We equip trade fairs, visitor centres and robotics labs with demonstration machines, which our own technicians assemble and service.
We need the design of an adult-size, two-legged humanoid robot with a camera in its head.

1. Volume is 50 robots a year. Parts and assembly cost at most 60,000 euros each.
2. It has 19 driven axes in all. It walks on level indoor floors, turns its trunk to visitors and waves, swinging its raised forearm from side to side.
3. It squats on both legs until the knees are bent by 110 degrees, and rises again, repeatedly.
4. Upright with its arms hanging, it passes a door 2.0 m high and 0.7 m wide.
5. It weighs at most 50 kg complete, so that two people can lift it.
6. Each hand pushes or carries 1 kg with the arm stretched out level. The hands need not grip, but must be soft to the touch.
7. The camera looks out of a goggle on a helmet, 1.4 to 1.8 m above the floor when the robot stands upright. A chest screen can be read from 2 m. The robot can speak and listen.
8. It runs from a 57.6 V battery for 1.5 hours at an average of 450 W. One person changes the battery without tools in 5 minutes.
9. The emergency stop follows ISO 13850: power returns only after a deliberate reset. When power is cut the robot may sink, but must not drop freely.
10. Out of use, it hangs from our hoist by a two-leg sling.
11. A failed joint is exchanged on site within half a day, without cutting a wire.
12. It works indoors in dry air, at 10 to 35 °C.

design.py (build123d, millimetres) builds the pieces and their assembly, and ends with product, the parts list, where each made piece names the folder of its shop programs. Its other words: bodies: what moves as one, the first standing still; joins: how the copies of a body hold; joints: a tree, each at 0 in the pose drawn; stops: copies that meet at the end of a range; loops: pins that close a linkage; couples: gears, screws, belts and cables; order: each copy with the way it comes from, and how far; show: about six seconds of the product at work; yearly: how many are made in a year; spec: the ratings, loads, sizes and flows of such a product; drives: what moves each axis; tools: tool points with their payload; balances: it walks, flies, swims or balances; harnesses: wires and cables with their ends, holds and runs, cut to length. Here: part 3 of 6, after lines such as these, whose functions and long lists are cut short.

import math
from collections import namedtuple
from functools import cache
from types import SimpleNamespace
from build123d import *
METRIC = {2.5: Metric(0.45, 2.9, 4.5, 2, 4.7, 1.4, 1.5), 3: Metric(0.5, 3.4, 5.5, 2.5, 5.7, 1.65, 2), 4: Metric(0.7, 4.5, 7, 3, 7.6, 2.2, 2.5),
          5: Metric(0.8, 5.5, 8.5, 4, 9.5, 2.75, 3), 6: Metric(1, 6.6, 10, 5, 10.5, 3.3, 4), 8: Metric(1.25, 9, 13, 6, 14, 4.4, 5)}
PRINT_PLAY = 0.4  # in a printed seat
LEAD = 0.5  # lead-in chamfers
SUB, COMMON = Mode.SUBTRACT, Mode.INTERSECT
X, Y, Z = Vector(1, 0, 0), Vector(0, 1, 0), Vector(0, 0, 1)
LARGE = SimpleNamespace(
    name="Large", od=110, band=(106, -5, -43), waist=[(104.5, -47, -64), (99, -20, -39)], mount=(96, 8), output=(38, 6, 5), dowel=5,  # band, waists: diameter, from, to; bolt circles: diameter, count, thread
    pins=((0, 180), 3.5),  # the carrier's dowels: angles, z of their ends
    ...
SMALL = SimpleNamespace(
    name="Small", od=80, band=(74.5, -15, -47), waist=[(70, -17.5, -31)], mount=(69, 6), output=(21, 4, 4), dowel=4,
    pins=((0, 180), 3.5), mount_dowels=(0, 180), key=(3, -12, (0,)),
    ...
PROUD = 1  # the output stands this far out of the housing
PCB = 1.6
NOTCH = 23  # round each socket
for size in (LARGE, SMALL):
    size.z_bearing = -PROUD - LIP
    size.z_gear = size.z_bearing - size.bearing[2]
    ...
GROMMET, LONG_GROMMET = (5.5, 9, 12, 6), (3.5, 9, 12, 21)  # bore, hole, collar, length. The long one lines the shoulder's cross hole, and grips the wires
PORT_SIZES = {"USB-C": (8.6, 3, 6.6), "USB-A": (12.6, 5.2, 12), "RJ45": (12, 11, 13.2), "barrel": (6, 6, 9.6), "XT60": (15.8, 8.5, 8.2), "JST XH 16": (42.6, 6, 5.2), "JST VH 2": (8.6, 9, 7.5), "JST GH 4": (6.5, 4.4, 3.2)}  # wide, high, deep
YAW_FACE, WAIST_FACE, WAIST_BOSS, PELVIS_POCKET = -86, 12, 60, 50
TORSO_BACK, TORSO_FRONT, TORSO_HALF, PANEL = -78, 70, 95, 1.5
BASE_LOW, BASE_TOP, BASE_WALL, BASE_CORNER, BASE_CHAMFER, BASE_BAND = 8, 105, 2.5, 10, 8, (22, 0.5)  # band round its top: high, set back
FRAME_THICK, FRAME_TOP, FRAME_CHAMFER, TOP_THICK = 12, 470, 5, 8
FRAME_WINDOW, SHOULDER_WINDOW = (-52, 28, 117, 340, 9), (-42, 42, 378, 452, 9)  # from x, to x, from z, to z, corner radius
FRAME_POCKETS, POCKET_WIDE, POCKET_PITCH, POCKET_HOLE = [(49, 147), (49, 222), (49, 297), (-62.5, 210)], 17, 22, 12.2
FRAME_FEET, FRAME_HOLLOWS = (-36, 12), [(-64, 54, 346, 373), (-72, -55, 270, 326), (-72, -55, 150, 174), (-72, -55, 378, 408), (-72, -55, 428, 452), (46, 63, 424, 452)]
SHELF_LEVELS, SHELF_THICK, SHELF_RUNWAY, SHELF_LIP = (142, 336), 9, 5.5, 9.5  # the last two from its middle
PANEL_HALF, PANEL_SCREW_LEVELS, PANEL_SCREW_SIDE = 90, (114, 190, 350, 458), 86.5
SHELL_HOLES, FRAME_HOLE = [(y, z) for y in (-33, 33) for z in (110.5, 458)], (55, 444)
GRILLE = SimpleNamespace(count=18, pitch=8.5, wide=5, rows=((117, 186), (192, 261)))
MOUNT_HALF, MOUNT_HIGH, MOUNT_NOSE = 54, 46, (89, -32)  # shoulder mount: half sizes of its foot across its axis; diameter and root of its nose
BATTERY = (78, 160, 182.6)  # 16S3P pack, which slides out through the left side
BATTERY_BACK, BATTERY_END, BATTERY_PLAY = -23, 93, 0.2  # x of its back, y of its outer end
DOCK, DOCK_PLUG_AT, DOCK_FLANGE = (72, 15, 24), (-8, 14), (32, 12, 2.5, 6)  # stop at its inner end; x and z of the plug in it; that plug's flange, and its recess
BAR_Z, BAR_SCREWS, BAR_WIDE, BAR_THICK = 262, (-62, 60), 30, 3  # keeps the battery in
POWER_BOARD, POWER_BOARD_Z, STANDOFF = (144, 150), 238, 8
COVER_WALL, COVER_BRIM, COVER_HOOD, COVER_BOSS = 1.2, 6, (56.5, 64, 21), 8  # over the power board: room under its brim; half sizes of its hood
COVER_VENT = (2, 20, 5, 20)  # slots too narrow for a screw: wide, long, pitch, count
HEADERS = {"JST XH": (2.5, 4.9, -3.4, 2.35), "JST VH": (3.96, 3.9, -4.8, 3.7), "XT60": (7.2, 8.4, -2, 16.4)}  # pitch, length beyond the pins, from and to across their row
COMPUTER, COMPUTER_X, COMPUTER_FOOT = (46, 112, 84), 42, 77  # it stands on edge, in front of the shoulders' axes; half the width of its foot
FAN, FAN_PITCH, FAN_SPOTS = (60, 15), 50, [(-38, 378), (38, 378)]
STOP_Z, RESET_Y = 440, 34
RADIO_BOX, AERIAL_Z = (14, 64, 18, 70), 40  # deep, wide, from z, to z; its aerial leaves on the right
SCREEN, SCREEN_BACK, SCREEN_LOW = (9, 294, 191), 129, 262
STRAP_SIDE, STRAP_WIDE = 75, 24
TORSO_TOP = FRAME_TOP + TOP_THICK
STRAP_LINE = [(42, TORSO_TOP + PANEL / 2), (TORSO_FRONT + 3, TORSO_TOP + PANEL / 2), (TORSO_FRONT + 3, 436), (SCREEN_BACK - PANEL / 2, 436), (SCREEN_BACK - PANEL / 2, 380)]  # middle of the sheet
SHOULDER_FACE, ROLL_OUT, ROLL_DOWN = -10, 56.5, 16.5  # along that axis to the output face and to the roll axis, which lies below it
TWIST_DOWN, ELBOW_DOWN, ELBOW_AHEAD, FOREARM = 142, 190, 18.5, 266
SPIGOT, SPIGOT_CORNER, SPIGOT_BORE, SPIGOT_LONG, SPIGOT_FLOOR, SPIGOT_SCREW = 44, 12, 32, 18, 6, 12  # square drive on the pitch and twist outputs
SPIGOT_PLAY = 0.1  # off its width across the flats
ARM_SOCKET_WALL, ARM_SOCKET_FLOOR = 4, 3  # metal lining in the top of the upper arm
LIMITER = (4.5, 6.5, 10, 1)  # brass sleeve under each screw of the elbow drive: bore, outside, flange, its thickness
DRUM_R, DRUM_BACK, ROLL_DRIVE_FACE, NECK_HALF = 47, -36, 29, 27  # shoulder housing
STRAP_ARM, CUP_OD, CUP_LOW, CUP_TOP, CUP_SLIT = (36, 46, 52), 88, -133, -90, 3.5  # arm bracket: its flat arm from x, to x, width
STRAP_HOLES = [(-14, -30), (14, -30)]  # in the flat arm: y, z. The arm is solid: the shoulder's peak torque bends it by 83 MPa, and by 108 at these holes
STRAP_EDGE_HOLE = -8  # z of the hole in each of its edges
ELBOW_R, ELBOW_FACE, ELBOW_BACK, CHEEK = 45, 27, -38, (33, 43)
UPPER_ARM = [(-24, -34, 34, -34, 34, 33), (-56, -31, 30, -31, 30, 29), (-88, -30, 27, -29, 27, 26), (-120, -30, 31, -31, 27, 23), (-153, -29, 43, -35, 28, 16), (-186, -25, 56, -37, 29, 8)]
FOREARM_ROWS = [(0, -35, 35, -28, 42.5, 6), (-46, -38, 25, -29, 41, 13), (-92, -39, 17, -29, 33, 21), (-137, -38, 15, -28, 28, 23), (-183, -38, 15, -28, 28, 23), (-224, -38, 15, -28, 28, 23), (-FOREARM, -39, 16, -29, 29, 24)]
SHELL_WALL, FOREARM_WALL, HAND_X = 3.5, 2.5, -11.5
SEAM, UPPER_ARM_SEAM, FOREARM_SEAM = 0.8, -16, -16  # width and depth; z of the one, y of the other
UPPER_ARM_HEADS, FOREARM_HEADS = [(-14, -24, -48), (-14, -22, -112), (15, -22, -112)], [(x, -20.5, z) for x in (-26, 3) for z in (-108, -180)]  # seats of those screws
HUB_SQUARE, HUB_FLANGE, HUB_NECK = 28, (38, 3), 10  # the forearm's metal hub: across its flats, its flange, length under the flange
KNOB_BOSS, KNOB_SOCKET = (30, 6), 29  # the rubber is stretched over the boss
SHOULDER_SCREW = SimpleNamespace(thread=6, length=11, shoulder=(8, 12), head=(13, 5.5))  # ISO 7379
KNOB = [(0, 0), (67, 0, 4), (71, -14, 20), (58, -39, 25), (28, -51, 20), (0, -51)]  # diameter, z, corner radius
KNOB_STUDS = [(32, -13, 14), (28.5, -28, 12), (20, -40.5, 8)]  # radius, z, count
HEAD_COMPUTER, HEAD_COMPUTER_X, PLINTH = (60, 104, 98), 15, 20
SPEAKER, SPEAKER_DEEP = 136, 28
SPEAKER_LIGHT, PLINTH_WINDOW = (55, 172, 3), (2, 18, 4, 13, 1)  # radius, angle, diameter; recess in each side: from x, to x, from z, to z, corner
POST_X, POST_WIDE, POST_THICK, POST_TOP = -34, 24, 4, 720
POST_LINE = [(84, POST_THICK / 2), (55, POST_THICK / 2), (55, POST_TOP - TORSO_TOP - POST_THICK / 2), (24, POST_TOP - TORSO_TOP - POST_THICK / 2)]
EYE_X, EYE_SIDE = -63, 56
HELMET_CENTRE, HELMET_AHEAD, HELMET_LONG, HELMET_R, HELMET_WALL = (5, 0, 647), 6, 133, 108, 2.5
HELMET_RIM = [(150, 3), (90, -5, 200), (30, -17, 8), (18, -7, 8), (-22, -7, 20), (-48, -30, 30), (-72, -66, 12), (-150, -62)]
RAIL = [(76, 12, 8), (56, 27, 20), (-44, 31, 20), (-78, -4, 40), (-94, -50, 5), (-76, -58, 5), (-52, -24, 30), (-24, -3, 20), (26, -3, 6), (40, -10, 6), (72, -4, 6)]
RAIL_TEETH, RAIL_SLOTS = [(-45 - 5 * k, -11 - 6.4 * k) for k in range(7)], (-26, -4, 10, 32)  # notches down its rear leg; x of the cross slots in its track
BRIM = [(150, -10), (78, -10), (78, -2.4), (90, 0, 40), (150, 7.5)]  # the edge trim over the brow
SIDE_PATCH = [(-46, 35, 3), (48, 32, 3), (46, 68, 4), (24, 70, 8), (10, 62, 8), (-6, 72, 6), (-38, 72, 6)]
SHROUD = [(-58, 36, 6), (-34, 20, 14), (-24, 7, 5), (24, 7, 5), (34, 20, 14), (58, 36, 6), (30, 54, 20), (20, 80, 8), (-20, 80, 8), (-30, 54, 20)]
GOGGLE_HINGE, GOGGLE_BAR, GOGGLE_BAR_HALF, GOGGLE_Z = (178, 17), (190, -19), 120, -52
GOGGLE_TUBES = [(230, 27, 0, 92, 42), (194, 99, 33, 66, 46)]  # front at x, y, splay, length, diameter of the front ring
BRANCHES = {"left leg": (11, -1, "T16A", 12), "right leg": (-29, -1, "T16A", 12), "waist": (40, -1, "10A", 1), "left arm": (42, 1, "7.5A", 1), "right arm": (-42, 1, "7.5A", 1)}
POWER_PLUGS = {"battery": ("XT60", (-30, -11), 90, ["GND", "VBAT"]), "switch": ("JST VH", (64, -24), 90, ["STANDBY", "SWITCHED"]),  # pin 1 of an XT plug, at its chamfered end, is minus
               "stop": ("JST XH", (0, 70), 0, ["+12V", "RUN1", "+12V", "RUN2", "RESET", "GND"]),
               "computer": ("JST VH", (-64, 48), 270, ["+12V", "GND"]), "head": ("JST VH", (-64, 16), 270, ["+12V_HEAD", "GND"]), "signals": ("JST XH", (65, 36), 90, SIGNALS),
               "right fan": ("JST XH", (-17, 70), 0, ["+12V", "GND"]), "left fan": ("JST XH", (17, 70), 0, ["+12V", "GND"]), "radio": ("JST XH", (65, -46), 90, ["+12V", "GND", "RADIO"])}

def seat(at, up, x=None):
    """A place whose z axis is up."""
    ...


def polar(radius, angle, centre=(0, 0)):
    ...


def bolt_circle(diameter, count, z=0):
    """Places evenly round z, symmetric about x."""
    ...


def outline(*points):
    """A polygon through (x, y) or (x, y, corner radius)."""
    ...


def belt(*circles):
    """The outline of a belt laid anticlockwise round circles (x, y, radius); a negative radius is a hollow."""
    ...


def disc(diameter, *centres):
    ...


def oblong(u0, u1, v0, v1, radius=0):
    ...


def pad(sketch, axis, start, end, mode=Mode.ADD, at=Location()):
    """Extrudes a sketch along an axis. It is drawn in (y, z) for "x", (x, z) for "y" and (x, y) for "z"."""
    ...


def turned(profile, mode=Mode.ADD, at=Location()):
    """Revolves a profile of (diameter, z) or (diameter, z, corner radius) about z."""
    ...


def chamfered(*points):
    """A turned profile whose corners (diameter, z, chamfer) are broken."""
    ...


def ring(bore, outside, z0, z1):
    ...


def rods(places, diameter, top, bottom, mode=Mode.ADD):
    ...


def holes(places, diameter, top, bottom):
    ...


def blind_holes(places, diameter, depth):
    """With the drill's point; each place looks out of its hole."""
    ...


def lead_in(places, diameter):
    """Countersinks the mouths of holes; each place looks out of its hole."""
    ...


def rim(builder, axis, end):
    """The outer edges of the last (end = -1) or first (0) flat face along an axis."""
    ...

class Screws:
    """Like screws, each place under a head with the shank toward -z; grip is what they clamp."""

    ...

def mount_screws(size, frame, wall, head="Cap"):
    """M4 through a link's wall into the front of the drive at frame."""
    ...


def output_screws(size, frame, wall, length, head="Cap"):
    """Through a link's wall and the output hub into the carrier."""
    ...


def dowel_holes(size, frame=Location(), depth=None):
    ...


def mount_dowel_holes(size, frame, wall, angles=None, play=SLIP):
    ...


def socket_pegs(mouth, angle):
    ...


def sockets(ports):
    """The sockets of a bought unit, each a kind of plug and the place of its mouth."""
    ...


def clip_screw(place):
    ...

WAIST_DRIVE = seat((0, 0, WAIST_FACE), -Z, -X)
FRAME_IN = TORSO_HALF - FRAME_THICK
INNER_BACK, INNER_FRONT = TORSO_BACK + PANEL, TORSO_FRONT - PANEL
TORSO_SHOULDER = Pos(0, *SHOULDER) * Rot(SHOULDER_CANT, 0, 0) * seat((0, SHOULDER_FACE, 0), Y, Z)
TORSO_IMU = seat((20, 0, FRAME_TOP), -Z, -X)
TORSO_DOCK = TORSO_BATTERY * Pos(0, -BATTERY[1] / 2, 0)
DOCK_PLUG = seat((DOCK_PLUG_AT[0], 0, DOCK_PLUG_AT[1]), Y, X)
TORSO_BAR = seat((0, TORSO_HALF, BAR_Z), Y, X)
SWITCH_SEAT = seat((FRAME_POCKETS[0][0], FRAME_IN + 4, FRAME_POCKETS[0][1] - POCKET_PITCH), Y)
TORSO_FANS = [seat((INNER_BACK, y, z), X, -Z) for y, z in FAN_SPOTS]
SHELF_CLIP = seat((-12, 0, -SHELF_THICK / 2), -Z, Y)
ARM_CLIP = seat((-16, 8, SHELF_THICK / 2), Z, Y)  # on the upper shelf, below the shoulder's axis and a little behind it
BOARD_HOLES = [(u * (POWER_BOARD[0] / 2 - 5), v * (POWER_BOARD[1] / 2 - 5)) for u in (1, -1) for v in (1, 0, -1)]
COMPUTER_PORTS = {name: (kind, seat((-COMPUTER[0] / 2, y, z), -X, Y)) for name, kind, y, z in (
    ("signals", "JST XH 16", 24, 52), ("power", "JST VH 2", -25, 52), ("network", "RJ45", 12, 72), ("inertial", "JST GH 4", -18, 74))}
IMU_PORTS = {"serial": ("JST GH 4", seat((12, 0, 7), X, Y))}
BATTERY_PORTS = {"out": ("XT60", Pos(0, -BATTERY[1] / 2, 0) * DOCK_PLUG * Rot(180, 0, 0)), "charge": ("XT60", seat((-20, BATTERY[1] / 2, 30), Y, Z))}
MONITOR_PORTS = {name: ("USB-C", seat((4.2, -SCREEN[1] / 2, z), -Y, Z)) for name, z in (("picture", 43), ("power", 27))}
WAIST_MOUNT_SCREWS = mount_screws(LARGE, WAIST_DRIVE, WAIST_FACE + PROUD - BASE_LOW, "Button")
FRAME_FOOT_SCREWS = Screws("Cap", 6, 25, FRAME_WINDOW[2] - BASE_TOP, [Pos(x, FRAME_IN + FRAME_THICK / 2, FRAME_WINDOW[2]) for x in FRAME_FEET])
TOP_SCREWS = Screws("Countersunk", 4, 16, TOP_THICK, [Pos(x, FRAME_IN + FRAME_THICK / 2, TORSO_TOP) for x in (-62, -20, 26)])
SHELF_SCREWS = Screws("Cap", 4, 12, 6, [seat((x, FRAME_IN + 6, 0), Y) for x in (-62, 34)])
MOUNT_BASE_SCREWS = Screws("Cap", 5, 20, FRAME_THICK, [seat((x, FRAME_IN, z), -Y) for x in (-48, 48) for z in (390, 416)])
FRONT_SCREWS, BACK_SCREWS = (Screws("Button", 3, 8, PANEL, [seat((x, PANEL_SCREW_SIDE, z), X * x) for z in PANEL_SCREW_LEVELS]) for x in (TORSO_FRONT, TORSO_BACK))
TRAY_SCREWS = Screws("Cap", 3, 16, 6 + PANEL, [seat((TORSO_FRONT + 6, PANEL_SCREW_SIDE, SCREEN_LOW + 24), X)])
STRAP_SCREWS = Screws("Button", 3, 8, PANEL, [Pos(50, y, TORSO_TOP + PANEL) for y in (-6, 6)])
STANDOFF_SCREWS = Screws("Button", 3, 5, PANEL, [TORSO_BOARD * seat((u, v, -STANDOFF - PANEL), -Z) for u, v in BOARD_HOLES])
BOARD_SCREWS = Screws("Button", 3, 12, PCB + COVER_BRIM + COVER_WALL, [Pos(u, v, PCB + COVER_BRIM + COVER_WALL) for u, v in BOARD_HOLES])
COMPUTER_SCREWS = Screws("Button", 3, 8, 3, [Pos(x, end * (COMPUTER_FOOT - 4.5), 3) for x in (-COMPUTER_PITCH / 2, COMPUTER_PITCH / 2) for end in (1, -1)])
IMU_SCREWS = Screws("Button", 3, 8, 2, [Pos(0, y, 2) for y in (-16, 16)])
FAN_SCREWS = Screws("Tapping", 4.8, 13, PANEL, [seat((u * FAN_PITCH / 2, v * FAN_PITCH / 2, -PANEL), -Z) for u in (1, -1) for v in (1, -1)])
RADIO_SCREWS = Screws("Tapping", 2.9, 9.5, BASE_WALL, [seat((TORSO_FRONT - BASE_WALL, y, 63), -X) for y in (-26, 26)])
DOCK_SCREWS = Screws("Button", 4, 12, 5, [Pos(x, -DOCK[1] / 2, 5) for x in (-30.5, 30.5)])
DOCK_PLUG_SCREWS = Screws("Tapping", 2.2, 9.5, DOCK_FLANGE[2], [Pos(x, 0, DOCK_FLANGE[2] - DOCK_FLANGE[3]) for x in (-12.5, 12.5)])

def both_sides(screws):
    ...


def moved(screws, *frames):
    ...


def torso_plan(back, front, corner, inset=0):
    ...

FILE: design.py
def make_waist_base():
    """A tub round the waist drive, which carries the side frames."""
    feet, inside = both_sides(FRAME_FOOT_SCREWS), TORSO_HALF - BASE_WALL
    with BuildPart() as base:
        pad(torso_plan(TORSO_BACK, TORSO_FRONT, BASE_CORNER), "z", BASE_LOW, BASE_TOP - BASE_BAND[0])
        chamfer(rim(base, Axis.Z, 0), BASE_CHAMFER)
        pad(torso_plan(TORSO_BACK, TORSO_FRONT, BASE_CORNER, BASE_BAND[1]), "z", BASE_TOP - BASE_BAND[0], BASE_TOP)
        back, front = TORSO_BACK + BASE_WALL, TORSO_FRONT - BASE_WALL
        columns = [corner for x in FRAME_FEET for corner in ((x - 16, inside, 11), (x - 5, FRAME_IN, 4), (x + 5, FRAME_IN, 4), (x + 16, inside, 11))]
        side = [(back, inside, 14), *columns, (front, inside, 14)]
        pad(outline(*side, *[(x, -y, r) for x, y, r in reversed(side)]), "z", BASE_LOW + BASE_CHAMFER + 1, BASE_TOP, SUB)
        pad(oblong(back + 5, front - 5, -FRAME_IN + 1, FRAME_IN - 1, 12), "z", WAIST_FACE + PROUD, BASE_TOP, SUB)
        for end in (1, -1):  # lightening
            pad(oblong(back + 6, front - 6, end * 57, end * (FRAME_IN - 2), 11), "z", BASE_LOW + 2, BASE_TOP, SUB)
        holes([WAIST_DRIVE], LARGE.seal[0] + 4, 10, -PROUD)
        holes([seat((TORSO_FRONT, 0, 58), X)], 12, 0, -BASE_WALL)
        WAIST_MOUNT_SCREWS.clear()
        mount_dowel_holes(LARGE, WAIST_DRIVE, WAIST_MOUNT_SCREWS.grip)
        RADIO_SCREWS.clear()
        feet.tap()
    return base.part


def make_side_frame(hatch=False):
    """hatch: the left one, through which the battery goes in"""
    with BuildPart() as frame:
        pad(outline((INNER_BACK, FRAME_IN), (INNER_FRONT, FRAME_IN), (INNER_FRONT, TORSO_HALF - FRAME_CHAMFER), (INNER_FRONT - FRAME_CHAMFER, TORSO_HALF),
                    (INNER_BACK + FRAME_CHAMFER, TORSO_HALF), (INNER_BACK, TORSO_HALF - FRAME_CHAMFER)), "z", BASE_TOP, FRAME_TOP)
        for window in (FRAME_WINDOW, SHOULDER_WINDOW):
            pad(oblong(*window), "y", FRAME_IN, TORSO_HALF, SUB)
        if hatch:
            pad(oblong(BATTERY_BACK, BATTERY_BACK + BATTERY[0] + 0.5, SHELF_LEVELS[0] + SHELF_RUNWAY - 0.5, SHELF_LEVELS[1] - SHELF_RUNWAY + 0.5, 4.2), "y", FRAME_IN, TORSO_HALF, SUB)
            holes([TORSO_BAR * Pos(x, 0, 0) for x in BAR_SCREWS], 4, 0, -FRAME_THICK)
            holes([SWITCH_SEAT], POCKET_WIDE, FRAME_THICK, 0)
            holes([SWITCH_SEAT], POCKET_HOLE, 0, -FRAME_THICK)
        for x, z in FRAME_POCKETS[-1:] if hatch else FRAME_POCKETS:
            pad(belt((x, z - POCKET_PITCH - 2, POCKET_WIDE / 2), (x, z + POCKET_PITCH + 2, POCKET_WIDE / 2)), "y", FRAME_IN + 4, TORSO_HALF, SUB)
            pad(disc(POCKET_HOLE, *[(x, z + k * POCKET_PITCH) for k in (-1, 0, 1)]), "y", FRAME_IN, TORSO_HALF, SUB)
        for hollow in FRAME_HOLLOWS:
            pad(oblong(*hollow, 8), "y", FRAME_IN, TORSO_HALF - 3, SUB)
        pad(disc(METRIC[4].clear, FRAME_HOLE), "y", FRAME_IN, TORSO_HALF, SUB)
        FRAME_FOOT_SCREWS.clear()
        MOUNT_BASE_SCREWS.clear()
        moved(SHELF_SCREWS, *[Pos(0, 0, z) for z in SHELF_LEVELS]).clear(recess=6)
        for screws in (TOP_SCREWS, FRONT_SCREWS, BACK_SCREWS, TRAY_SCREWS):
            screws.tap()
    return frame.part


def make_battery_shelf():
    """The battery slides between the lips of two of them."""
    top, back, front = SHELF_THICK / 2, BATTERY_BACK - BATTERY_PLAY, BATTERY_BACK + BATTERY[0] + BATTERY_PLAY
    edge = BATTERY_BACK - 4
    with BuildPart() as shelf:
        pad(outline((-70, -FRAME_IN), (front + 6, -FRAME_IN), (front + 6, FRAME_IN), (-70, FRAME_IN), (-70, 69, 2), (edge, 69, 9), (edge, -69, 9), (-70, -69, 2)), "z", -top, top)
        pad(oblong(edge, front + 4, -FRAME_IN, FRAME_IN), "z", top, SHELF_LIP)
        flare = [(front, FRAME_IN - 6), (front + 1, FRAME_IN), (back - 1, FRAME_IN), (back, FRAME_IN - 6)]
        pad(outline(*flare, *[(x, -y) for x, y in reversed(flare)]), "z", SHELF_RUNWAY, SHELF_LIP, SUB)
        pad(oblong(-5, 51, -68, 68, 9), "z", -top, SHELF_LIP, SUB)
        both_sides(SHELF_SCREWS).tap()
        moved(COMPUTER_SCREWS, seat((COMPUTER_X, 0, -top), -Z, X)).tap()
        moved(DOCK_SCREWS, Pos(0, 0, -SHELF_LEVELS[0]) * TORSO_DOCK).tap(depth=top + SHELF_RUNWAY)
        clip_screw(SHELF_CLIP).tap(depth=top + SHELF_RUNWAY)
        moved(both_sides(clip_screw(ARM_CLIP)), Rot(180, 0, 0)).tap(depth=top + SHELF_RUNWAY)
    return shelf.part


def make_battery():
    deep, long, high = BATTERY
    with BuildPart() as pack:
        pad(oblong(-deep / 2, deep / 2, 0, high, 5), "y", -long / 2, long / 2)
        chamfer(rim(pack, Axis.Y, 0), 2)
        pad(outline((long / 2, 65), (long / 2, 90), (long / 2 - 3, 90), (long / 2 - 3, 102), (long / 2 - 16, 102), (long / 2 - 16, 65)), "x", -32, 32, SUB)  # grip
        sockets(BATTERY_PORTS)
    return pack.part


def dock_plug_section(grow=0):
    wide, high, _ = PORT_SIZES["XT60"]
    return oblong(-wide / 2 - grow, wide / 2 + grow, -high / 2 - grow, high / 2 + grow, 1)


def make_battery_dock():
    """Stops the battery, and holds the plug that it slides onto."""
    (long, thick, high), (wide, tall, _, recess) = DOCK, DOCK_FLANGE
    with BuildPart() as dock:
        pad(oblong(-long / 2, long / 2, -thick, 0, 2), "z", 0, DOCK_SCREWS.grip)
        pad(oblong(10 - long / 2, long / 2 - 10, -thick, 0), "z", DOCK_SCREWS.grip, high)
        pad(oblong(-(wide + PRINT_PLAY) / 2, (wide + PRINT_PLAY) / 2, -(tall + PRINT_PLAY) / 2, (tall + PRINT_PLAY) / 2, 2), "z", -recess, 0, SUB, DOCK_PLUG)
        pad(dock_plug_section(0.2), "z", -thick, 0, SUB, DOCK_PLUG)
        moved(DOCK_PLUG_SCREWS, DOCK_PLUG).tap(depth=thick - recess)
        DOCK_SCREWS.clear()
    return dock.part


def make_dock_plug():
    (wide, tall, thick, recess), (mouth, _, deep) = DOCK_FLANGE, PORT_SIZES["XT60"]
    with BuildPart() as plug:
        pad(dock_plug_section(-0.15), "z", -DOCK[1], deep - 0.2)
        chamfer(rim(plug, Axis.Z, -1), 0.8)
        pad(oblong(-wide / 2, wide / 2, -tall / 2, tall / 2, 2), "z", -recess, thick - recess)
        pad(oblong(-mouth / 3, mouth / 3, -0.4, 0.4), "z", 0, deep, SUB)  # contacts
        DOCK_PLUG_SCREWS.clear()
    return plug.part


def make_battery_bar():
    with BuildPart() as bar:
        pad(oblong(BAR_SCREWS[0] - 8, BAR_SCREWS[1] + 8, -BAR_WIDE / 2, BAR_WIDE / 2, 6), "z", 0, BAR_THICK)
        pad(disc(METRIC[4].clear, *[(x, 0) for x in BAR_SCREWS]), "z", 0, BAR_THICK, SUB)
    return bar.part


def make_thumb_screw():
    """DIN 464, M4 x 12."""
    with BuildPart() as screw:
        turned(chamfered((0, -12), (4, -12, 0.4), (4, 0), (8, 0), (8, 6), (16, 6, 0.4), (16, 9.5, 0.4), (0, 9.5)))
    return screw.part


def make_top_plate():
    with BuildPart() as plate:
        pad(torso_plan(INNER_BACK, INNER_FRONT, FRAME_CHAMFER), "z", FRAME_TOP, TORSO_TOP)
        chamfer(rim(plate, Axis.Z, -1), 1)
        pad(oblong(-68, -36, -30, 30, 9), "z", FRAME_TOP, TORSO_TOP, SUB)  # for the head's cables
        for pocket in ((-32, 4, -70, 70), (36, 63, -62, 62), (-20, 40, 46, 80), (-20, 40, -80, -46)):  # lightening
            pad(oblong(*pocket, 9), "z", FRAME_TOP, TORSO_TOP - 2.5, SUB)
        both_sides(TOP_SCREWS).clear()
        moved(STRAP_SCREWS, Pos(0, STRAP_SIDE, 0), Pos(0, -STRAP_SIDE, 0)).tap(depth=TOP_THICK)
        moved(POST_FOOT_SCREWS, *NECK_POSTS).tap(depth=TOP_THICK)
        moved(IMU_SCREWS, TORSO_IMU).tap(depth=TOP_THICK)
        holes(EYE_BOLTS, 8, 0, -TOP_THICK)
        HEAD_COMPUTER_SCREWS.clear()
    return plate.part


def panel_holes(*groups):
    return [(s.position.Y, s.position.Z) for screws in groups for s in screws.places]


def make_front_panel():
    with BuildPart() as panel:
        with BuildSketch():
            add(oblong(-PANEL_HALF, PANEL_HALF, BASE_TOP, TORSO_TOP - 1, 2))
            for low, high in GRILLE.rows:
                with Locations((0, (low + high) / 2)), GridLocations(GRILLE.pitch, 0, GRILLE.count, 1):
                    SlotOverall(high - low, GRILLE.wide, rotation=90, mode=SUB)
            add(disc(METRIC[3].clear, *panel_holes(both_sides(FRONT_SCREWS), both_sides(TRAY_SCREWS))), mode=SUB)
            add(disc(METRIC[4].clear, *SHELL_HOLES), mode=SUB)
        extrude(amount=PANEL)
    return panel.part


def make_back_panel():
    """Carries fans, stop and reset buttons and power board."""
    with BuildPart() as panel:
        with BuildSketch():
            add(oblong(-PANEL_HALF, PANEL_HALF, BASE_TOP, TORSO_TOP - 1, 2))
            for y, z in FAN_SPOTS:
                for across in (-21, -12.6, -4.2, 4.2, 12.6, 21):
                    with Locations((y + across, z)):
                        SlotOverall(round(2 * math.sqrt(28 ** 2 - across ** 2)), 5.5, rotation=90, mode=SUB)
            add(disc(METRIC[3].clear, *panel_holes(both_sides(BACK_SCREWS), STANDOFF_SCREWS)), mode=SUB)
            add(disc(5.3, *panel_holes(moved(FAN_SCREWS, *TORSO_FANS))), mode=SUB)
            add(disc(16.2, (0, STOP_Z)), mode=SUB)
            add(disc(12.2, (RESET_Y, STOP_Z)), mode=SUB)
        extrude(amount=PANEL)
    return panel.part

def make_shoulder_mount():
    """A fluted cup for the shoulder pitch drive on a canted, eight-sided foot, in that drive's frame."""
    u, v, (nose, root) = MOUNT_HIGH, MOUNT_HALF, MOUNT_NOSE
    with BuildPart() as mount:
        pad(outline((u, -26), (u, 26), (22, v), (-22, v), (-u, 26), (-u, -26), (-22, -v), (22, -v)), "z", -85, root)
        rods([Location()], nose, 3, root)
        holes(bolt_circle(nose + 19, 12), 22, 3, root)
        pad(oblong(-90, 90, 300, 520), "y", 0, TORSO_HALF, SUB, TORSO_SHOULDER.inverse())
        holes([Location()], SMALL.od + 0.2, -PROUD, -90)
        holes([Location()], SMALL.od + 6, root - 3, -90)
        holes([Location()], SMALL.seal[1] + 8, 5, -PROUD)
        SHOULDER_PITCH_SCREWS.clear()
        mount_dowel_holes(SMALL, Location(), SHOULDER_PITCH_SCREWS.grip)
        moved(MOUNT_BASE_SCREWS, TORSO_SHOULDER.inverse()).tap()
    return mount.part


SHOULDER_PITCH_SCREWS = mount_screws(SMALL, Location(), 4, "Button")


def bent_strip(line, thickness):
    """The section of a strip along its middle line, bent square with an inside radius of one thickness."""
    spots, sides = [Vector(p) for p in line], {1: [], -1: []}
    ways = [(b - a).normalized() for a, b in zip(spots, spots[1:])]
    for k, spot in enumerate(spots):
        near = ways[max(k - 1, 0):k + 1]
        for side, points in sides.items():
            p = spot + sum((Z.cross(w) for w in near), Vector()) * side * thickness / 2
            points.append((p.X, p.Y) if len(near) == 1 else (p.X, p.Y, thickness * (1 if near[0].cross(near[1]).Z * side > 0 else 2)))
    return outline(*sides[1], *reversed(sides[-1]))


def make_screen_strap():
    with BuildPart() as strap:
        pad(bent_strip(STRAP_LINE, PANEL), "y", -STRAP_WIDE / 2, STRAP_WIDE / 2)
        STRAP_SCREWS.clear()
    return strap.part


def make_screen_tray():
    half, front = SCREEN[1] / 2, SCREEN_BACK + SCREEN[0]
    with BuildPart() as tray:
        side = [(front + 2, half + 3, 2), (104, half + 3, 2), (104, 112, 6), (TORSO_FRONT, 91), (TORSO_FRONT, 74), (118, 66, 6)]
        pad(outline(*side, *[(x, -y, *r) for x, y, *r in reversed(side)]), "z", SCREEN_LOW - 4, SCREEN_LOW + 16)
        for end in (1, -1):
            pad(oblong(end * 76, end * 91, SCREEN_LOW, SCREEN_LOW + 31, 3), "x", TORSO_FRONT, TORSO_FRONT + 6)
            pad(outline((80, end * 78, 2), (124, end * 72, 2), (124, end * (half - 1), 2), (108, end * (half - 1), 2), (108, end * 108, 6), (80, end * 91, 2)), "z", SCREEN_LOW - 4, SCREEN_LOW + 12, SUB)
        pad(oblong(SCREEN_BACK, front + PRINT_PLAY, -half - PRINT_PLAY, half + PRINT_PLAY), "z", SCREEN_LOW, SCREEN_LOW + 20, SUB)
        both_sides(TRAY_SCREWS).clear()
    return tray.part


def make_radio_cover():
    deep, wide, low, high = RADIO_BOX
    with BuildPart() as cover:
        pad(oblong(-wide / 2, wide / 2, low, high, 5), "x", TORSO_FRONT, TORSO_FRONT + deep)
        fillet(rim(cover, Axis.X, -1), 3)
        pad(oblong(-21, 21, low + 3, high - 3, 3), "x", TORSO_FRONT, TORSO_FRONT + deep - 2, SUB)
        pad(oblong(-wide, 0, AERIAL_Z - 1.5, AERIAL_Z + 1.5), "x", TORSO_FRONT, TORSO_FRONT + 6, SUB)
        RADIO_SCREWS.tap()
    return cover.part


def make_block(length, width, height):
    with BuildPart() as block:
        pad(oblong(-length / 2, length / 2, -width / 2, width / 2, 1), "z", 0, height)
    return block.part


def make_monitor():
    deep, wide, high = SCREEN
    with BuildPart() as monitor:
        pad(oblong(-wide / 2, wide / 2, 0, high, 4), "x", 0, deep)
        pad(oblong(3 - wide / 2, wide / 2 - 3, 19, high - 3), "x", deep - 1, deep, SUB)
        sockets(MONITOR_PORTS)
    return monitor.part


def make_monitor_glass():
    deep, wide, high = SCREEN
    with BuildPart() as glass:
        pad(oblong(4 - wide / 2, wide / 2 - 4, 20, high - 4), "x", deep - 1, deep)
    return glass.part


def make_motion_computer():
    length, wide, high = COMPUTER
    with BuildPart() as computer:
        pad(oblong(-length / 2, length / 2, -wide / 2, wide / 2, 4), "z", 0, high)
        pad(oblong(-length / 2, length / 2, -COMPUTER_FOOT, COMPUTER_FOOT, 4), "z", 0, 3)
        with Locations((16, 0, high)), GridLocations(0, 8, 1, 12):
            Box(length, 4, 12, mode=SUB)  # fins
        sockets(COMPUTER_PORTS)
        COMPUTER_SCREWS.clear()
    return computer.part


def make_inertial_unit():
    with BuildPart() as unit:
        pad(oblong(-12, 12, -11, 11, 1), "z", 0, 12)
        pad(oblong(-12, 12, -20, 20, 3), "z", 0, 2)
        IMU_SCREWS.clear()
        sockets(IMU_PORTS)
    return unit.part


def make_fan():
    side, deep = FAN
    with BuildPart() as fan:
        pad(oblong(-side / 2, side / 2, -side / 2, side / 2, 4), "z", 0, deep)
        pad(disc(side - 3), "z", 0, deep, SUB)
        pad(disc(29), "z", 0, deep - 1)
        with Locations((0, 0, 1.2)), PolarLocations(21.5, 3):
            Box(16, 3, 2.4)
        with Locations((0, 0, 8.5)), PolarLocations(20, 7):
            Box(14, 11, 1, rotation=(45, 0, 0))
        FAN_SCREWS.tap()
    return fan.part


def make_stop_button():
    with BuildPart() as button:
        turned([(0, -34), (15, -34), (15, -9.5), (16, -9.5), (16, 0), (20, 0), (20, 5), (13, 5), (13, 13), (30, 13, 1), (30, 27, 5), (0, 27)])
    return button.part


def make_reset_button():
    with BuildPart() as button:
        turned([(0, -18), (11, -18), (11, -10), (12, -10), (12, 0), (15, 0), (15, 2.5, 1), (9, 2.5), (9, 4.5, 1), (0, 4.5)])
    return button.part


def make_master_switch():
    with BuildPart() as switch:
        turned([(0, -22), (11, -22), (11, -10), (12, -10), (12, 0), (16, 0), (16, 14), (32, 14, 2), (32, 36, 5), (0, 36)])
    return switch.part


def make_nut(thread, flats, height):
    with BuildPart() as nut:
        with BuildSketch():
            RegularPolygon(flats / 2, 6, major_radius=False)
            Circle(thread / 2, mode=SUB)
        extrude(amount=height)
    return nut.part


def make_power_board():
    with BuildPart() as board:
        pad(oblong(-POWER_BOARD[0] / 2, POWER_BOARD[0] / 2, -POWER_BOARD[1] / 2, POWER_BOARD[1] / 2), "z", 0, PCB)
        pad(disc(3.2, *BOARD_HOLES), "z", 0, PCB, SUB)
        for x, edge, *_ in BRANCHES.values():
            pad(socket_pegs((x, edge * POWER_BOARD[1] / 2), 90 * edge), "z", 0, PCB, SUB)
    return board.part


def header_plan(name, grow, reach=0):
    """reach: how far it is drawn out beyond the mouth of a lying one."""
    kind, at, angle, nets = POWER_PLUGS[name]
    pitch, extra, start, end = HEADERS[kind]
    half = (pitch * (len(nets) - 1) + extra) / 2 + grow
    return Pos(at) * Rot(0, 0, angle) * oblong(-half, half, (end - 2 if reach else start) - grow, end + reach + grow)


def cover_shape(grow):
    (wide, high), (u, v, room) = POWER_BOARD, COVER_HOOD
    pad(oblong(-wide / 2 - grow, wide / 2 + grow, -high / 2 - grow, high / 2 + grow, grow), "z", PRINT_PLAY - STANDOFF, PCB + COVER_BRIM + grow - PRINT_PLAY)
    pad(oblong(-u - grow, u + grow, -v - grow, v + grow, grow), "z", 0, PCB + room + grow - PRINT_PLAY)


def make_power_board_cover():
    """Shuts the board in against the back panel, so that no finger, key or screw reaches the 72 V. Only the sockets' mouths and narrow vents are open."""
    wide, long, pitch, count = COVER_VENT
    with BuildPart() as room:
        cover_shape(PRINT_PLAY)
        for u, v in BOARD_HOLES:
            pad(belt((u, v, COVER_BOSS / 2), (1.1 * u, 1.1 * v, COVER_BOSS)), "z", PCB, 30, SUB)
        pad(header_plan("battery", PRINT_PLAY + COVER_WALL, 40), "z", PCB + 0.2, 30, SUB)
    with BuildPart() as cover:
        cover_shape(PRINT_PLAY + COVER_WALL)
        add(room.part, mode=SUB)
        pad(header_plan("battery", PRINT_PLAY, 40), "z", PCB, 30, SUB)  # bay for the battery's plug
        for name in POWER_PLUGS:
            pad(header_plan(name, PRINT_PLAY), "z", PCB, PCB + 10.5, SUB)
        for x, edge, *_ in BRANCHES.values():
            pad(oblong(x - NOTCH / 2, x + NOTCH / 2, edge * (POWER_BOARD[1] / 2 - 6), edge * POWER_BOARD[1]), "z", PCB - 0.5, 30, SUB)
        with Locations(*[(0, v, PCB + COVER_HOOD[2]) for v in (-48, 26, 50)]), GridLocations(pitch, 0, count, 1):
            Box(wide, long, 4 * COVER_WALL, mode=SUB)
        BOARD_SCREWS.clear()
    return cover.part


HOUSING_PITCH = seat((0, SHOULDER_FACE - ROLL_OUT, ROLL_DOWN), Y, X)
HOUSING_ROLL = seat((ROLL_DRIVE_FACE, 0, 0), X, Z)
CUP_TWIST = seat((0, 0, -TWIST_DOWN), -Z, -X)
CUP_TIE = Rot(0, 0, 130) * seat((CUP_OD / 2 + 0.5, 0, (CUP_LOW + CUP_TOP) / 2), X, Y)
ARM_TWIST = seat((0, 0, 0), -Z, -X)
ARM_ELBOW = Pos(ELBOW_AHEAD, 0, -ELBOW_DOWN) * Rot(0, 15, 0) * seat((0, ELBOW_FACE, 0), Y, Z)
ELBOW_COVER = Pos(ELBOW_AHEAD, 0, -ELBOW_DOWN) * Rot(0, -15, 0) * seat((0, ELBOW_BACK, 0), -Y, Z)
ARM_INLET = seat((35, 0, -46), (2, 0, 1), Y)
FOREARM_ELBOW = seat((0, ELBOW_FACE, 0), Y, Z)
HAND = Pos(HAND_X, 0, -FOREARM)

SPIGOT_OUTPUT_SCREWS = output_screws(SMALL, Location(), SPIGOT_FLOOR, 20)
SHOULDER_ROLL_SCREWS = mount_screws(SMALL, HOUSING_ROLL, 4, "Button")
ARM_BRACKET_SCREWS = output_screws(SMALL, HOUSING_ROLL, 10, 25)
CUP_SCREWS = Screws("Cap", 4, 16, 8 + CUP_SLIT / 2, [seat((-CUP_OD / 2 - 4, 8, z), Y) for z in (CUP_TOP - 9, CUP_LOW + 9)])
ELBOW_MOUNT_SCREWS = mount_screws(SMALL, ARM_ELBOW, 4, "Button")
ELBOW_COVER_SCREWS = Screws("Tapping", 2.2, 9.5, 2, [Pos(76, 0, 2), Pos(*polar(42.6, 125), 2), Pos(*polar(42.6, -125), 2)])
FOREARM_SCREWS = output_screws(SMALL, FOREARM_ELBOW, HUB_NECK, 25)
UPPER_ARM_SHELL_SCREWS, FOREARM_SHELL_SCREWS = (Screws("Tapping", 2.2, 9.5, 0, [seat(spot, -Y) for spot in spots]) for spots in (UPPER_ARM_HEADS, FOREARM_HEADS))
KNOB_SEAT = seat((0, 0, -KNOB_BOSS[1]), -Z)
HOUSING_OUTLET = HOUSING_PITCH * seat((DRUM_BACK, 0, SPIGOT_SCREW), -X)


def spigot_screws(frame):
    """They draw the flats tight and keep the link on."""
    return Screws("Cap", 4, 10, ARM_SOCKET_WALL, [frame * Rot(0, 0, a) * seat((SPIGOT / 2 + ARM_SOCKET_WALL, 0, SPIGOT_SCREW), X) for a in (-90, 0, 90)])


def spigot_square(grow=0):
    half = SPIGOT / 2 + grow
    return oblong(-half, half, -half, half, SPIGOT_CORNER + grow)


def make_arm_spigot():
    with BuildPart() as part:
        pad(spigot_square(-SPIGOT_PLAY / 2), "z", 0, SPIGOT_LONG)
        chamfer(rim(part, Axis.Z, -1), 1)
        holes([Location()], SPIGOT_BORE, SPIGOT_LONG, SPIGOT_FLOOR)
        holes([Location()], 12, SPIGOT_FLOOR, 0)
        lead_in([Pos(0, 0, SPIGOT_FLOOR)], 12)
        SPIGOT_OUTPUT_SCREWS.clear()
        dowel_holes(SMALL, depth=SPIGOT_FLOOR)
        spigot_screws(Location()).tap(depth=7)
        holes([seat((0, 0, SPIGOT_SCREW), -X)], LONG_GROMMET[1], SPIGOT, 10)
    return part.part


def make_arm_socket():
    """Bonded and keyed in the nylon upper arm, so that the twist spigot and its screws bear on metal."""
    with BuildPart() as socket:
        pad(spigot_square(ARM_SOCKET_WALL), "z", PROUD, SPIGOT_LONG + ARM_SOCKET_FLOOR)
        chamfer(rim(socket, Axis.Z, -1), 1)
        pad(spigot_square(), "z", 0, SPIGOT_LONG, SUB)
        holes([Location()], SPIGOT_BORE, 30, 0)
        spigot_screws(Location()).clear()
    return socket.part


def make_limiter():
    bore, outside, flange, thick = LIMITER
    with BuildPart() as sleeve:
        turned(chamfered((bore, 0), (flange, 0), (flange, -thick), (outside, -thick), (outside, -ELBOW_MOUNT_SCREWS.grip, 0.2), (bore, -ELBOW_MOUNT_SCREWS.grip)))
    return sleeve.part


@cache
def make_shoulder_housing():
    """A drop: the drum round the roll drive, drawn out into a socket for the pitch spigot."""
    neck = HOUSING_PITCH.position.Y + 6
    with BuildPart() as housing:
        pad(belt((0, 0, DRUM_R), (neck + 2, ROLL_DOWN + NECK_HALF - 2, 2), (neck + 2, ROLL_DOWN - NECK_HALF + 2, 2)), "x", DRUM_BACK, ROLL_DRIVE_FACE + 3)
        chamfer(rim(housing, Axis.X, 0) + rim(housing, Axis.X, -1), 1)
        holes([HOUSING_ROLL], SMALL.od + 0.2, -PROUD, -70)
        holes([HOUSING_ROLL], 2 * DRUM_R - 5, -8, -70)
        holes([HOUSING_ROLL], SMALL.seal[1] + 8, 5, -PROUD)
        for end in (1, -1):
            pad(oblong(30, 70, -NOTCH / 2 - 1, NOTCH / 2 + 1), "z", -70, SMALL.z_board, SUB, HOUSING_ROLL * Rot(0, 0, end * SMALL.socket_angle))
        SHOULDER_ROLL_SCREWS.clear()
        mount_dowel_holes(SMALL, HOUSING_ROLL, SHOULDER_ROLL_SCREWS.grip)
        pad(spigot_square(), "z", 0, SPIGOT_LONG, SUB, HOUSING_PITCH)
        spigot_screws(HOUSING_PITCH).clear(recess=20, depth=6)
        holes([HOUSING_OUTLET], GROMMET[1], 0, DRUM_BACK)
    return housing.part


def make_arm_bracket():
    """A flat arm from the roll output down to a slit cup that clamps the twist drive."""
    back, front, wide = STRAP_ARM
    r = CUP_OD / 2
    with BuildPart() as bracket:
        flank = [(wide / 2, 0), (wide / 2, CUP_TOP, 8.5), (r, CUP_TOP), (r, CUP_LOW)]
        pad(outline(*flank, *[(-y, *rest) for y, *rest in reversed(flank)]), "x", back, front)
        pad(disc(wide), "x", back, front)
        rods([HOUSING_ROLL], SMALL.seal[0], back - ROLL_DRIVE_FACE, 0)
        flat = [(*tuple((CUP_TIE * Pos(u, 0, -2)).position)[:2], 2) for u in (-7, 7)]
        side = [(front, wide / 2, 0), (0, 0, r), *flat, (0, 0, r), (-r - 4, 14.5, -5.5), (-r - 9, 8, 1)]
        plan = belt(*side, *[(x, -y, radius) for x, y, radius in reversed(side)])
        pad(plan, "z", CUP_LOW, wide, COMMON)
        pad(plan, "z", CUP_LOW, CUP_TOP)
        holes([CUP_TWIST], SMALL.od, 0, 0.6 - SMALL.length)
        pad(oblong(-r - 12, -r + 8, -CUP_SLIT / 2, CUP_SLIT / 2), "z", CUP_LOW, CUP_TOP, SUB)
        pad(disc(6, *STRAP_HOLES), "x", back, front, SUB)
        blind_holes([seat(((back + front) / 2, end * wide / 2, STRAP_EDGE_HOLE), Y * end) for end in (1, -1)], 4.5, 4)
        ARM_BRACKET_SCREWS.clear(recess=10)
        dowel_holes(SMALL, HOUSING_ROLL)
        CUP_SCREWS.clear(recess=12)
        CUP_SCREWS.tap(depth=9)
    return bracket.part


def sleeve(rows, wall=0, mode=Mode.ADD):
    """A smooth body through rows of rounded sections, or the room inside it."""
    return loft([Pos(0, 0, z) * oblong(x0 + wall, x1 - wall, y0 + wall, y1 - wall, max(r - wall, 2)) for z, x0, x1, y0, y1, r in rows], mode=mode)


def screw_wells(screws, rows):
    """Bosses that stand in from a sleeve's wall, with the screws' heads sunk in them."""
    with BuildPart(mode=Mode.PRIVATE) as bosses:
        rods(screws.places, 8, 12, -screws.length - 2.5)
        sleeve(rows, 1, COMMON)
    add(bosses.part)
    holes(screws.places, 5, 12, 0)
    screws.tap()


def elbow_lid():
    return belt((0, 0, ELBOW_R), (64, 0, 17))


@cache
def make_upper_arm():
    with BuildPart() as arm:
        sleeve(UPPER_ARM)
        turned([(0, -1), (74, -1, 1), (74, -20, 2), (62, -32), (0, -32)])
        pad(disc(2 * ELBOW_R - 0.4), "z", ELBOW_BACK - ELBOW_FACE + 1, 3, at=ARM_ELBOW)
        pad(elbow_lid(), "z", -16, 0, at=ELBOW_COVER)
        sleeve(UPPER_ARM, SHELL_WALL, SUB)
        turned(ring(74 - 2 * SEAM, 80, UPPER_ARM_SEAM, UPPER_ARM_SEAM + SEAM), SUB)
        screw_wells(UPPER_ARM_SHELL_SCREWS, UPPER_ARM)
        rods([ARM_INLET], 15, 0, -10)
        holes([ARM_INLET], 15, 5, 0)
        pad(spigot_square(ARM_SOCKET_WALL + PRINT_PLAY / 2), "z", 0, SPIGOT_LONG + ARM_SOCKET_FLOOR, SUB, ARM_TWIST)
        holes([ARM_TWIST], SPIGOT_BORE, 30, 0)
        holes([ARM_ELBOW], SMALL.od + PRINT_PLAY, -PROUD, -70)
        holes([ARM_ELBOW], SMALL.seal[1] + 8, 10, -PROUD)
        pad(oblong(30, 71, -12.5, 12.5, 4), "z", -18, 0, SUB, ELBOW_COVER)  # room for the plug
        holes([ARM_INLET], GROMMET[1], 5, -16)
        holes(ELBOW_MOUNT_SCREWS.places, LIMITER[1], 0, -ELBOW_MOUNT_SCREWS.grip)
        holes(ELBOW_MOUNT_SCREWS.places, LIMITER[2] + PRINT_PLAY, 2, -LIMITER[3])
        mount_dowel_holes(SMALL, ARM_ELBOW, ELBOW_MOUNT_SCREWS.grip, play=PRINT_PLAY)
        spigot_screws(ARM_TWIST).clear(recess=14)
        Screws("Tapping", 2.2, 9.5, 2, [ELBOW_COVER * s for s in ELBOW_COVER_SCREWS.places]).tap()
    return arm.part


def make_elbow_cover():
    with BuildPart() as cover:
        pad(elbow_lid(), "z", 0, 2)
        ELBOW_COVER_SCREWS.clear()
        turned([(0, 2), (74, 2), (66, 4), (0, 4)])
    return cover.part


def hub_square(play=0):
    half = (HUB_SQUARE + play) / 2
    return oblong(-half, half, -half, half, 4)


def make_forearm_hub():
    """The output's screws and dowels bear on this metal; its square turns the nylon, which lies between its flange and the output."""
    with BuildPart() as hub:
        pad(hub_square(), "z", 0, HUB_NECK)
        pad(disc(HUB_FLANGE[0]), "z", HUB_NECK, HUB_NECK + HUB_FLANGE[1])
        output_screws(SMALL, Location(), HUB_NECK, FOREARM_SCREWS.length).clear(recess=HUB_FLANGE[1])
        dowel_holes(SMALL)
    return hub.part


@cache
def make_forearm():
    with BuildPart() as seam:
        pad(oblong(-50, 50, 5 - FOREARM, -20), "y", FOREARM_SEAM, FOREARM_SEAM + SEAM)
        sleeve(FOREARM_ROWS, SEAM, SUB)
    with BuildPart() as forearm:
        sleeve(FOREARM_ROWS)
        add(seam.part, mode=SUB)
        turned([(0, 0), (73, 0), (73, CHEEK[1] - ELBOW_FACE, 5), (0, CHEEK[1] - ELBOW_FACE)], at=FOREARM_ELBOW)
        pad(belt((0, 0, ELBOW_R + 3), (60, -12, 38), (-50, 10, 40)), "y", -40, CHEEK[0], SUB)  # clears the elbow drum
        rods([FOREARM_ELBOW], SMALL.seal[0] + 8, CHEEK[0] - ELBOW_FACE + 1, 0)
        sleeve(FOREARM_ROWS[2:-1] + [(10 - FOREARM, *FOREARM_ROWS[-1][1:])], FOREARM_WALL, SUB)
        holes([Pos(HAND_X, 0, 0)], 44, -62, -100)
        holes([Pos(HAND_X, 0, 0)], 16, -40, -100)  # lets the powder out
        holes([FOREARM_ELBOW], HUB_FLANGE[0] + PRINT_PLAY, 20, HUB_NECK)
        pad(hub_square(PRINT_PLAY), "z", 0, HUB_NECK, SUB, FOREARM_ELBOW)
        rods([HAND], KNOB_BOSS[0], 0, -KNOB_BOSS[1])
        holes([HAND], 7, 20, -KNOB_BOSS[1])  # M6 heat-set insert
        screw_wells(FOREARM_SHELL_SCREWS, FOREARM_ROWS)
    return forearm.part


def make_hand_knob():
    with BuildPart() as knob:
        turned(KNOB)
        for radius, z, count in KNOB_STUDS:
            with Locations((0, 0, z)), PolarLocations(radius, count, 180 / count):
                Sphere(4.5, rotation=(0, 0, 180))
        holes([Location()], KNOB_SOCKET, 0, -KNOB_BOSS[1])
        holes(bolt_circle(40, 8), 7, 0, -26)  # cored
        holes([KNOB_SEAT], SHOULDER_SCREW.shoulder[0] + 0.5, 50, 0)
        holes([KNOB_SEAT], SHOULDER_SCREW.head[0] + 0.5, 50, SHOULDER_SCREW.shoulder[1] + 1.5)  # the head squeezes the rubber by 1.5
    return knob.part


def make_shoulder_screw():
    s = SHOULDER_SCREW
    (shank, under), (head, high) = s.shoulder, s.head
    with BuildPart() as screw:
        turned(chamfered((0, -s.length), (s.thread, -s.length, LEAD), (s.thread, 0), (shank, 0), (shank, under), (head, under), (head, under + high, LEAD), (0, under + high)))
        with BuildSketch(Plane.XY.offset(under + high)):
            RegularPolygon(2, 6, major_radius=False)
        extrude(amount=-3.3, mode=SUB)
    return screw.part


def on_skull(x, angle, lift):
    """A place that stands on the helmet, at an angle up from its left side."""
    along = (x - HELMET_AHEAD) / HELMET_LONG
    across = math.sqrt(1 - along ** 2)
    return seat((x, *polar(HELMET_R * across, angle)), (along / HELMET_LONG, *polar(across / HELMET_R, angle))) * Pos(0, 0, lift)


NECK_POSTS = [Pos(POST_X, 0, TORSO_TOP) * Rot(0, 0, turn) for turn in (90, -90)]
EYE_BOLTS = [Pos(EYE_X, side * EYE_SIDE, TORSO_TOP) * Rot(0, 0, 90) for side in (1, -1)]
SHROUD_FACE = seat((138, 0, 44), (math.cos(math.radians(25)), 0, math.sin(math.radians(25))), Y)
TUBE_FRONTS = [(seat((x, side * y, GOGGLE_Z), (*polar(1, side * splay), 0)), length, d) for x, y, splay, length, d in GOGGLE_TUBES for side in (1, -1)]
HEAD_PORTS = {name: (kind, seat(at, out, row)) for name, kind, at, out, row in (
    ("picture", "USB-C", (-20, -HEAD_COMPUTER[1] / 2, 80), -Y, Z), ("monitor", "USB-C", (-20, -HEAD_COMPUTER[1] / 2, 36), -Y, Z), ("speaker", "USB-C", (-10, HEAD_COMPUTER[1] / 2, 30), Y, Z),
    ("upper spare", "USB-A", (-6, -HEAD_COMPUTER[1] / 2, 62), -Y, Z), ("lower spare", "USB-A", (-6, -HEAD_COMPUTER[1] / 2, 40), -Y, Z), ("camera", "USB-C", (-10, 27, HEAD_COMPUTER[2]), Z, Y),
    ("network", "RJ45", (-HEAD_COMPUTER[0] / 2, 18, 40), -X, Y), ("power", "barrel", (-HEAD_COMPUTER[0] / 2, -20, 30), -X, Y))}

POST_FOOT_SCREWS = Screws("Cap", 4, 10, POST_THICK, [Pos(77, y, POST_THICK) for y in (-6, 6)])
POST_TOP_SCREWS = Screws("Tapping", 2.9, 13, POST_THICK, [seat((33, y, POST_TOP - TORSO_TOP - POST_THICK), -Z) for y in (-6, 6)])
HEAD_COMPUTER_SCREWS = Screws("Cap", 4, 35, TOP_THICK + PLINTH, [seat((HEAD_COMPUTER_X, y, FRAME_TOP), -Z) for y in (-37.5, 37.5)])
RAIL_SCREWS = Screws("Tapping", 4.8, 16, 4, [on_skull(58, 5, 4), on_skull(-70, -17, 4)])
SHROUD_SCREWS = Screws("Tapping", 4.8, 16, 4, [on_skull(119, angle, 4) for angle in (38, 142)])
GOGGLE_MOUNT_SCREWS = Screws("Tapping", 2.9, 9.5, 3, [SHROUD_FACE * Pos(u, 17, 3) for u in (-10, 10)])
HINGE_BOLT = Screws("Cap", 5, 45, 38, [seat((GOGGLE_HINGE[0], -19, GOGGLE_HINGE[1]), -Y)])
GOGGLE_SCREWS = Screws("Tapping", 2.9, 13, 4, [Pos(GOGGLE_BAR[0], y, GOGGLE_BAR[1] - 5) for y in (-40, 40)])


def make_neck_post():
    with BuildPart() as post:
        pad(bent_strip(POST_LINE, POST_THICK), "y", -POST_WIDE / 2, POST_WIDE / 2)
        POST_FOOT_SCREWS.clear()
        POST_TOP_SCREWS.clear()
    return post.part


def make_plinth():
    with BuildPart() as plinth:
        pad(oblong(-HEAD_COMPUTER[0] / 2, HEAD_COMPUTER[0] / 2, -HEAD_COMPUTER[1] / 2, HEAD_COMPUTER[1] / 2, 3), "z", 0, PLINTH)
        pad(oblong(-24, 24, -29, 29, 5), "z", 0, PLINTH, SUB)
        for end in (1, -1):
            pad(oblong(*PLINTH_WINDOW), "y", end * (HEAD_COMPUTER[1] / 2 - 3), end * HEAD_COMPUTER[1], SUB)
        pad(disc(METRIC[4].clear, *[(0, s.position.Y) for s in HEAD_COMPUTER_SCREWS.places]), "z", 0, PLINTH, SUB)
    return plinth.part


def make_head_computer():
    deep, wide, high = HEAD_COMPUTER
    with BuildPart() as computer:
        pad(oblong(-wide / 2, wide / 2, 0, high, 3), "x", -deep / 2, deep / 2)
        with Locations(*[(14, end * wide / 2, 10 + 6 * k) for end in (1, -1) for k in range(14)]):
            Box(22, 3, 2, rotation=(0, -35, 0), mode=SUB)  # vents
        pad(disc(4, *[(0, s.position.Y) for s in HEAD_COMPUTER_SCREWS.places]), "z", 0, 9, SUB)
        sockets(HEAD_PORTS)
    return computer.part


def make_speakerphone():
    with BuildPart() as speaker:
        turned([(0, 0), (SPEAKER, 0, 6), (SPEAKER, SPEAKER_DEEP, 5), (88, SPEAKER_DEEP), (86, SPEAKER_DEEP - 1), (0, SPEAKER_DEEP - 1)])
        for d in range(20, 81, 12):  # grille
            turned(ring(d, d + 3, SPEAKER_DEEP - 2, SPEAKER_DEEP), SUB)
    return speaker.part


def make_eye_bolt():
    with BuildPart() as bolt:
        turned([(0, -13), (8, -13), (8, 0), (20, 0), (20, 4), (14, 7), (0, 7)])
        with Locations((0, 0, 19)):
            Torus(14, 4, rotation=(90, 0, 0))
    return bolt.part


def skull(grow, mode=Mode.ADD):
    """The helmet's outer surface, grown outward."""
    with BuildSketch(Plane.XZ, mode=Mode.PRIVATE) as half:
        with Locations((HELMET_AHEAD, 0)):
            Ellipse(HELMET_LONG + grow, HELMET_R + grow)
        Rectangle(400, 200, align=(Align.CENTER, Align.MIN), mode=SUB)
    revolve(half.sketch, Axis.X, mode=mode)


def on_helmet(sketch, axis, thick):
    """A layer on the helmet, inside an outline seen along an axis."""
    skull(thick)
    pad(sketch, axis, 20, 170, COMMON)
    skull(0.05, SUB)


def make_helmet():
    anchors = Screws("Tapping", 4.8, 16, 4, both_sides(RAIL_SCREWS).places + SHROUD_SCREWS.places)
    top = POST_TOP - HELMET_CENTRE[2]
    with BuildPart() as room:
        skull(-HELMET_WALL)
        holes(anchors.places, 12, 0, -anchors.length)
        for end in (1, -1):  # bosses for the neck posts
            pad(oblong(-12, 12, end * 26, end * 40, 3), "z", top, 120, SUB, Pos(POST_X - HELMET_CENTRE[0], 0, 0))
    with BuildPart() as helmet:
        skull(1.2)
        pad(outline(*BRIM), "y", -120, 120, COMMON)
        skull(0)
        add(room.part, mode=SUB)
        pad(outline(*HELMET_RIM, (-150, -130), (150, -130)), "y", -120, 120, SUB)
        anchors.tap(above=3)
        moved(POST_TOP_SCREWS, *[Pos(-Vector(HELMET_CENTRE)) * post for post in NECK_POSTS]).tap()
    return helmet.part


@cache
def make_helmet_rail():
    with BuildPart() as rail:
        on_helmet(outline(*RAIL), "y", 7)
        pad(oblong(-34, 40, 6, 21, 2), "y", HELMET_R + 2, 130, SUB)  # accessory track
        with Locations(*[(x, HELMET_R + 6, z) for x in range(-28, 29, 8) for z in (1.5, 25.5)]):
            Box(4, 9, 4, mode=SUB)
        for x in RAIL_SLOTS:
            pad(oblong(x - 1.5, x + 1.5, 8, 19, 1), "y", 20, 130, SUB)
        for x, z in RAIL_TEETH:
            pad(Pos(x, z) * Rot(0, 0, -38) * oblong(-2, 8, -1.8, 1.8), "y", 20, 130, SUB)
        RAIL_SCREWS.clear(recess=8, depth=8)
    return rail.part


@cache
def make_side_patch():
    with BuildPart() as patch:
        on_helmet(outline(*SIDE_PATCH), "y", 1.5)
    return patch.part


def make_crown_patch():
    with BuildPart() as patch:
        on_helmet(outline((-75, -24, 8), (-12, -28, 10), (-6, -66, 8), (26, -66, 8), (34, 0, 120), (26, 66, 8), (-6, 66, 8), (-12, 28, 10), (-75, 24, 8)), "z", 1.5)
        pad(outline((-42, 101.5), (-12, 107.8), (-30, 113, 2), (-44, 112, 2)), "y", -9, 9)  # pull tab
    return patch.part


def make_shroud():
    with BuildPart() as shroud:
        skull(5)
        pad(outline(*SHROUD), "x", 20, 170, COMMON)
        pad(oblong(-20, 20, -26, 26, 5), "z", -22, 0, at=SHROUD_FACE)
        skull(0.05, SUB)
        for end in (1, -1):
            pad(outline((end * 24, 24, 2), (end * 40, 35, 2), (end * 24, 47, 2)), "x", 20, 170, SUB)
        SHROUD_SCREWS.clear(recess=5, depth=8)
        GOGGLE_MOUNT_SCREWS.tap()
    return shroud.part
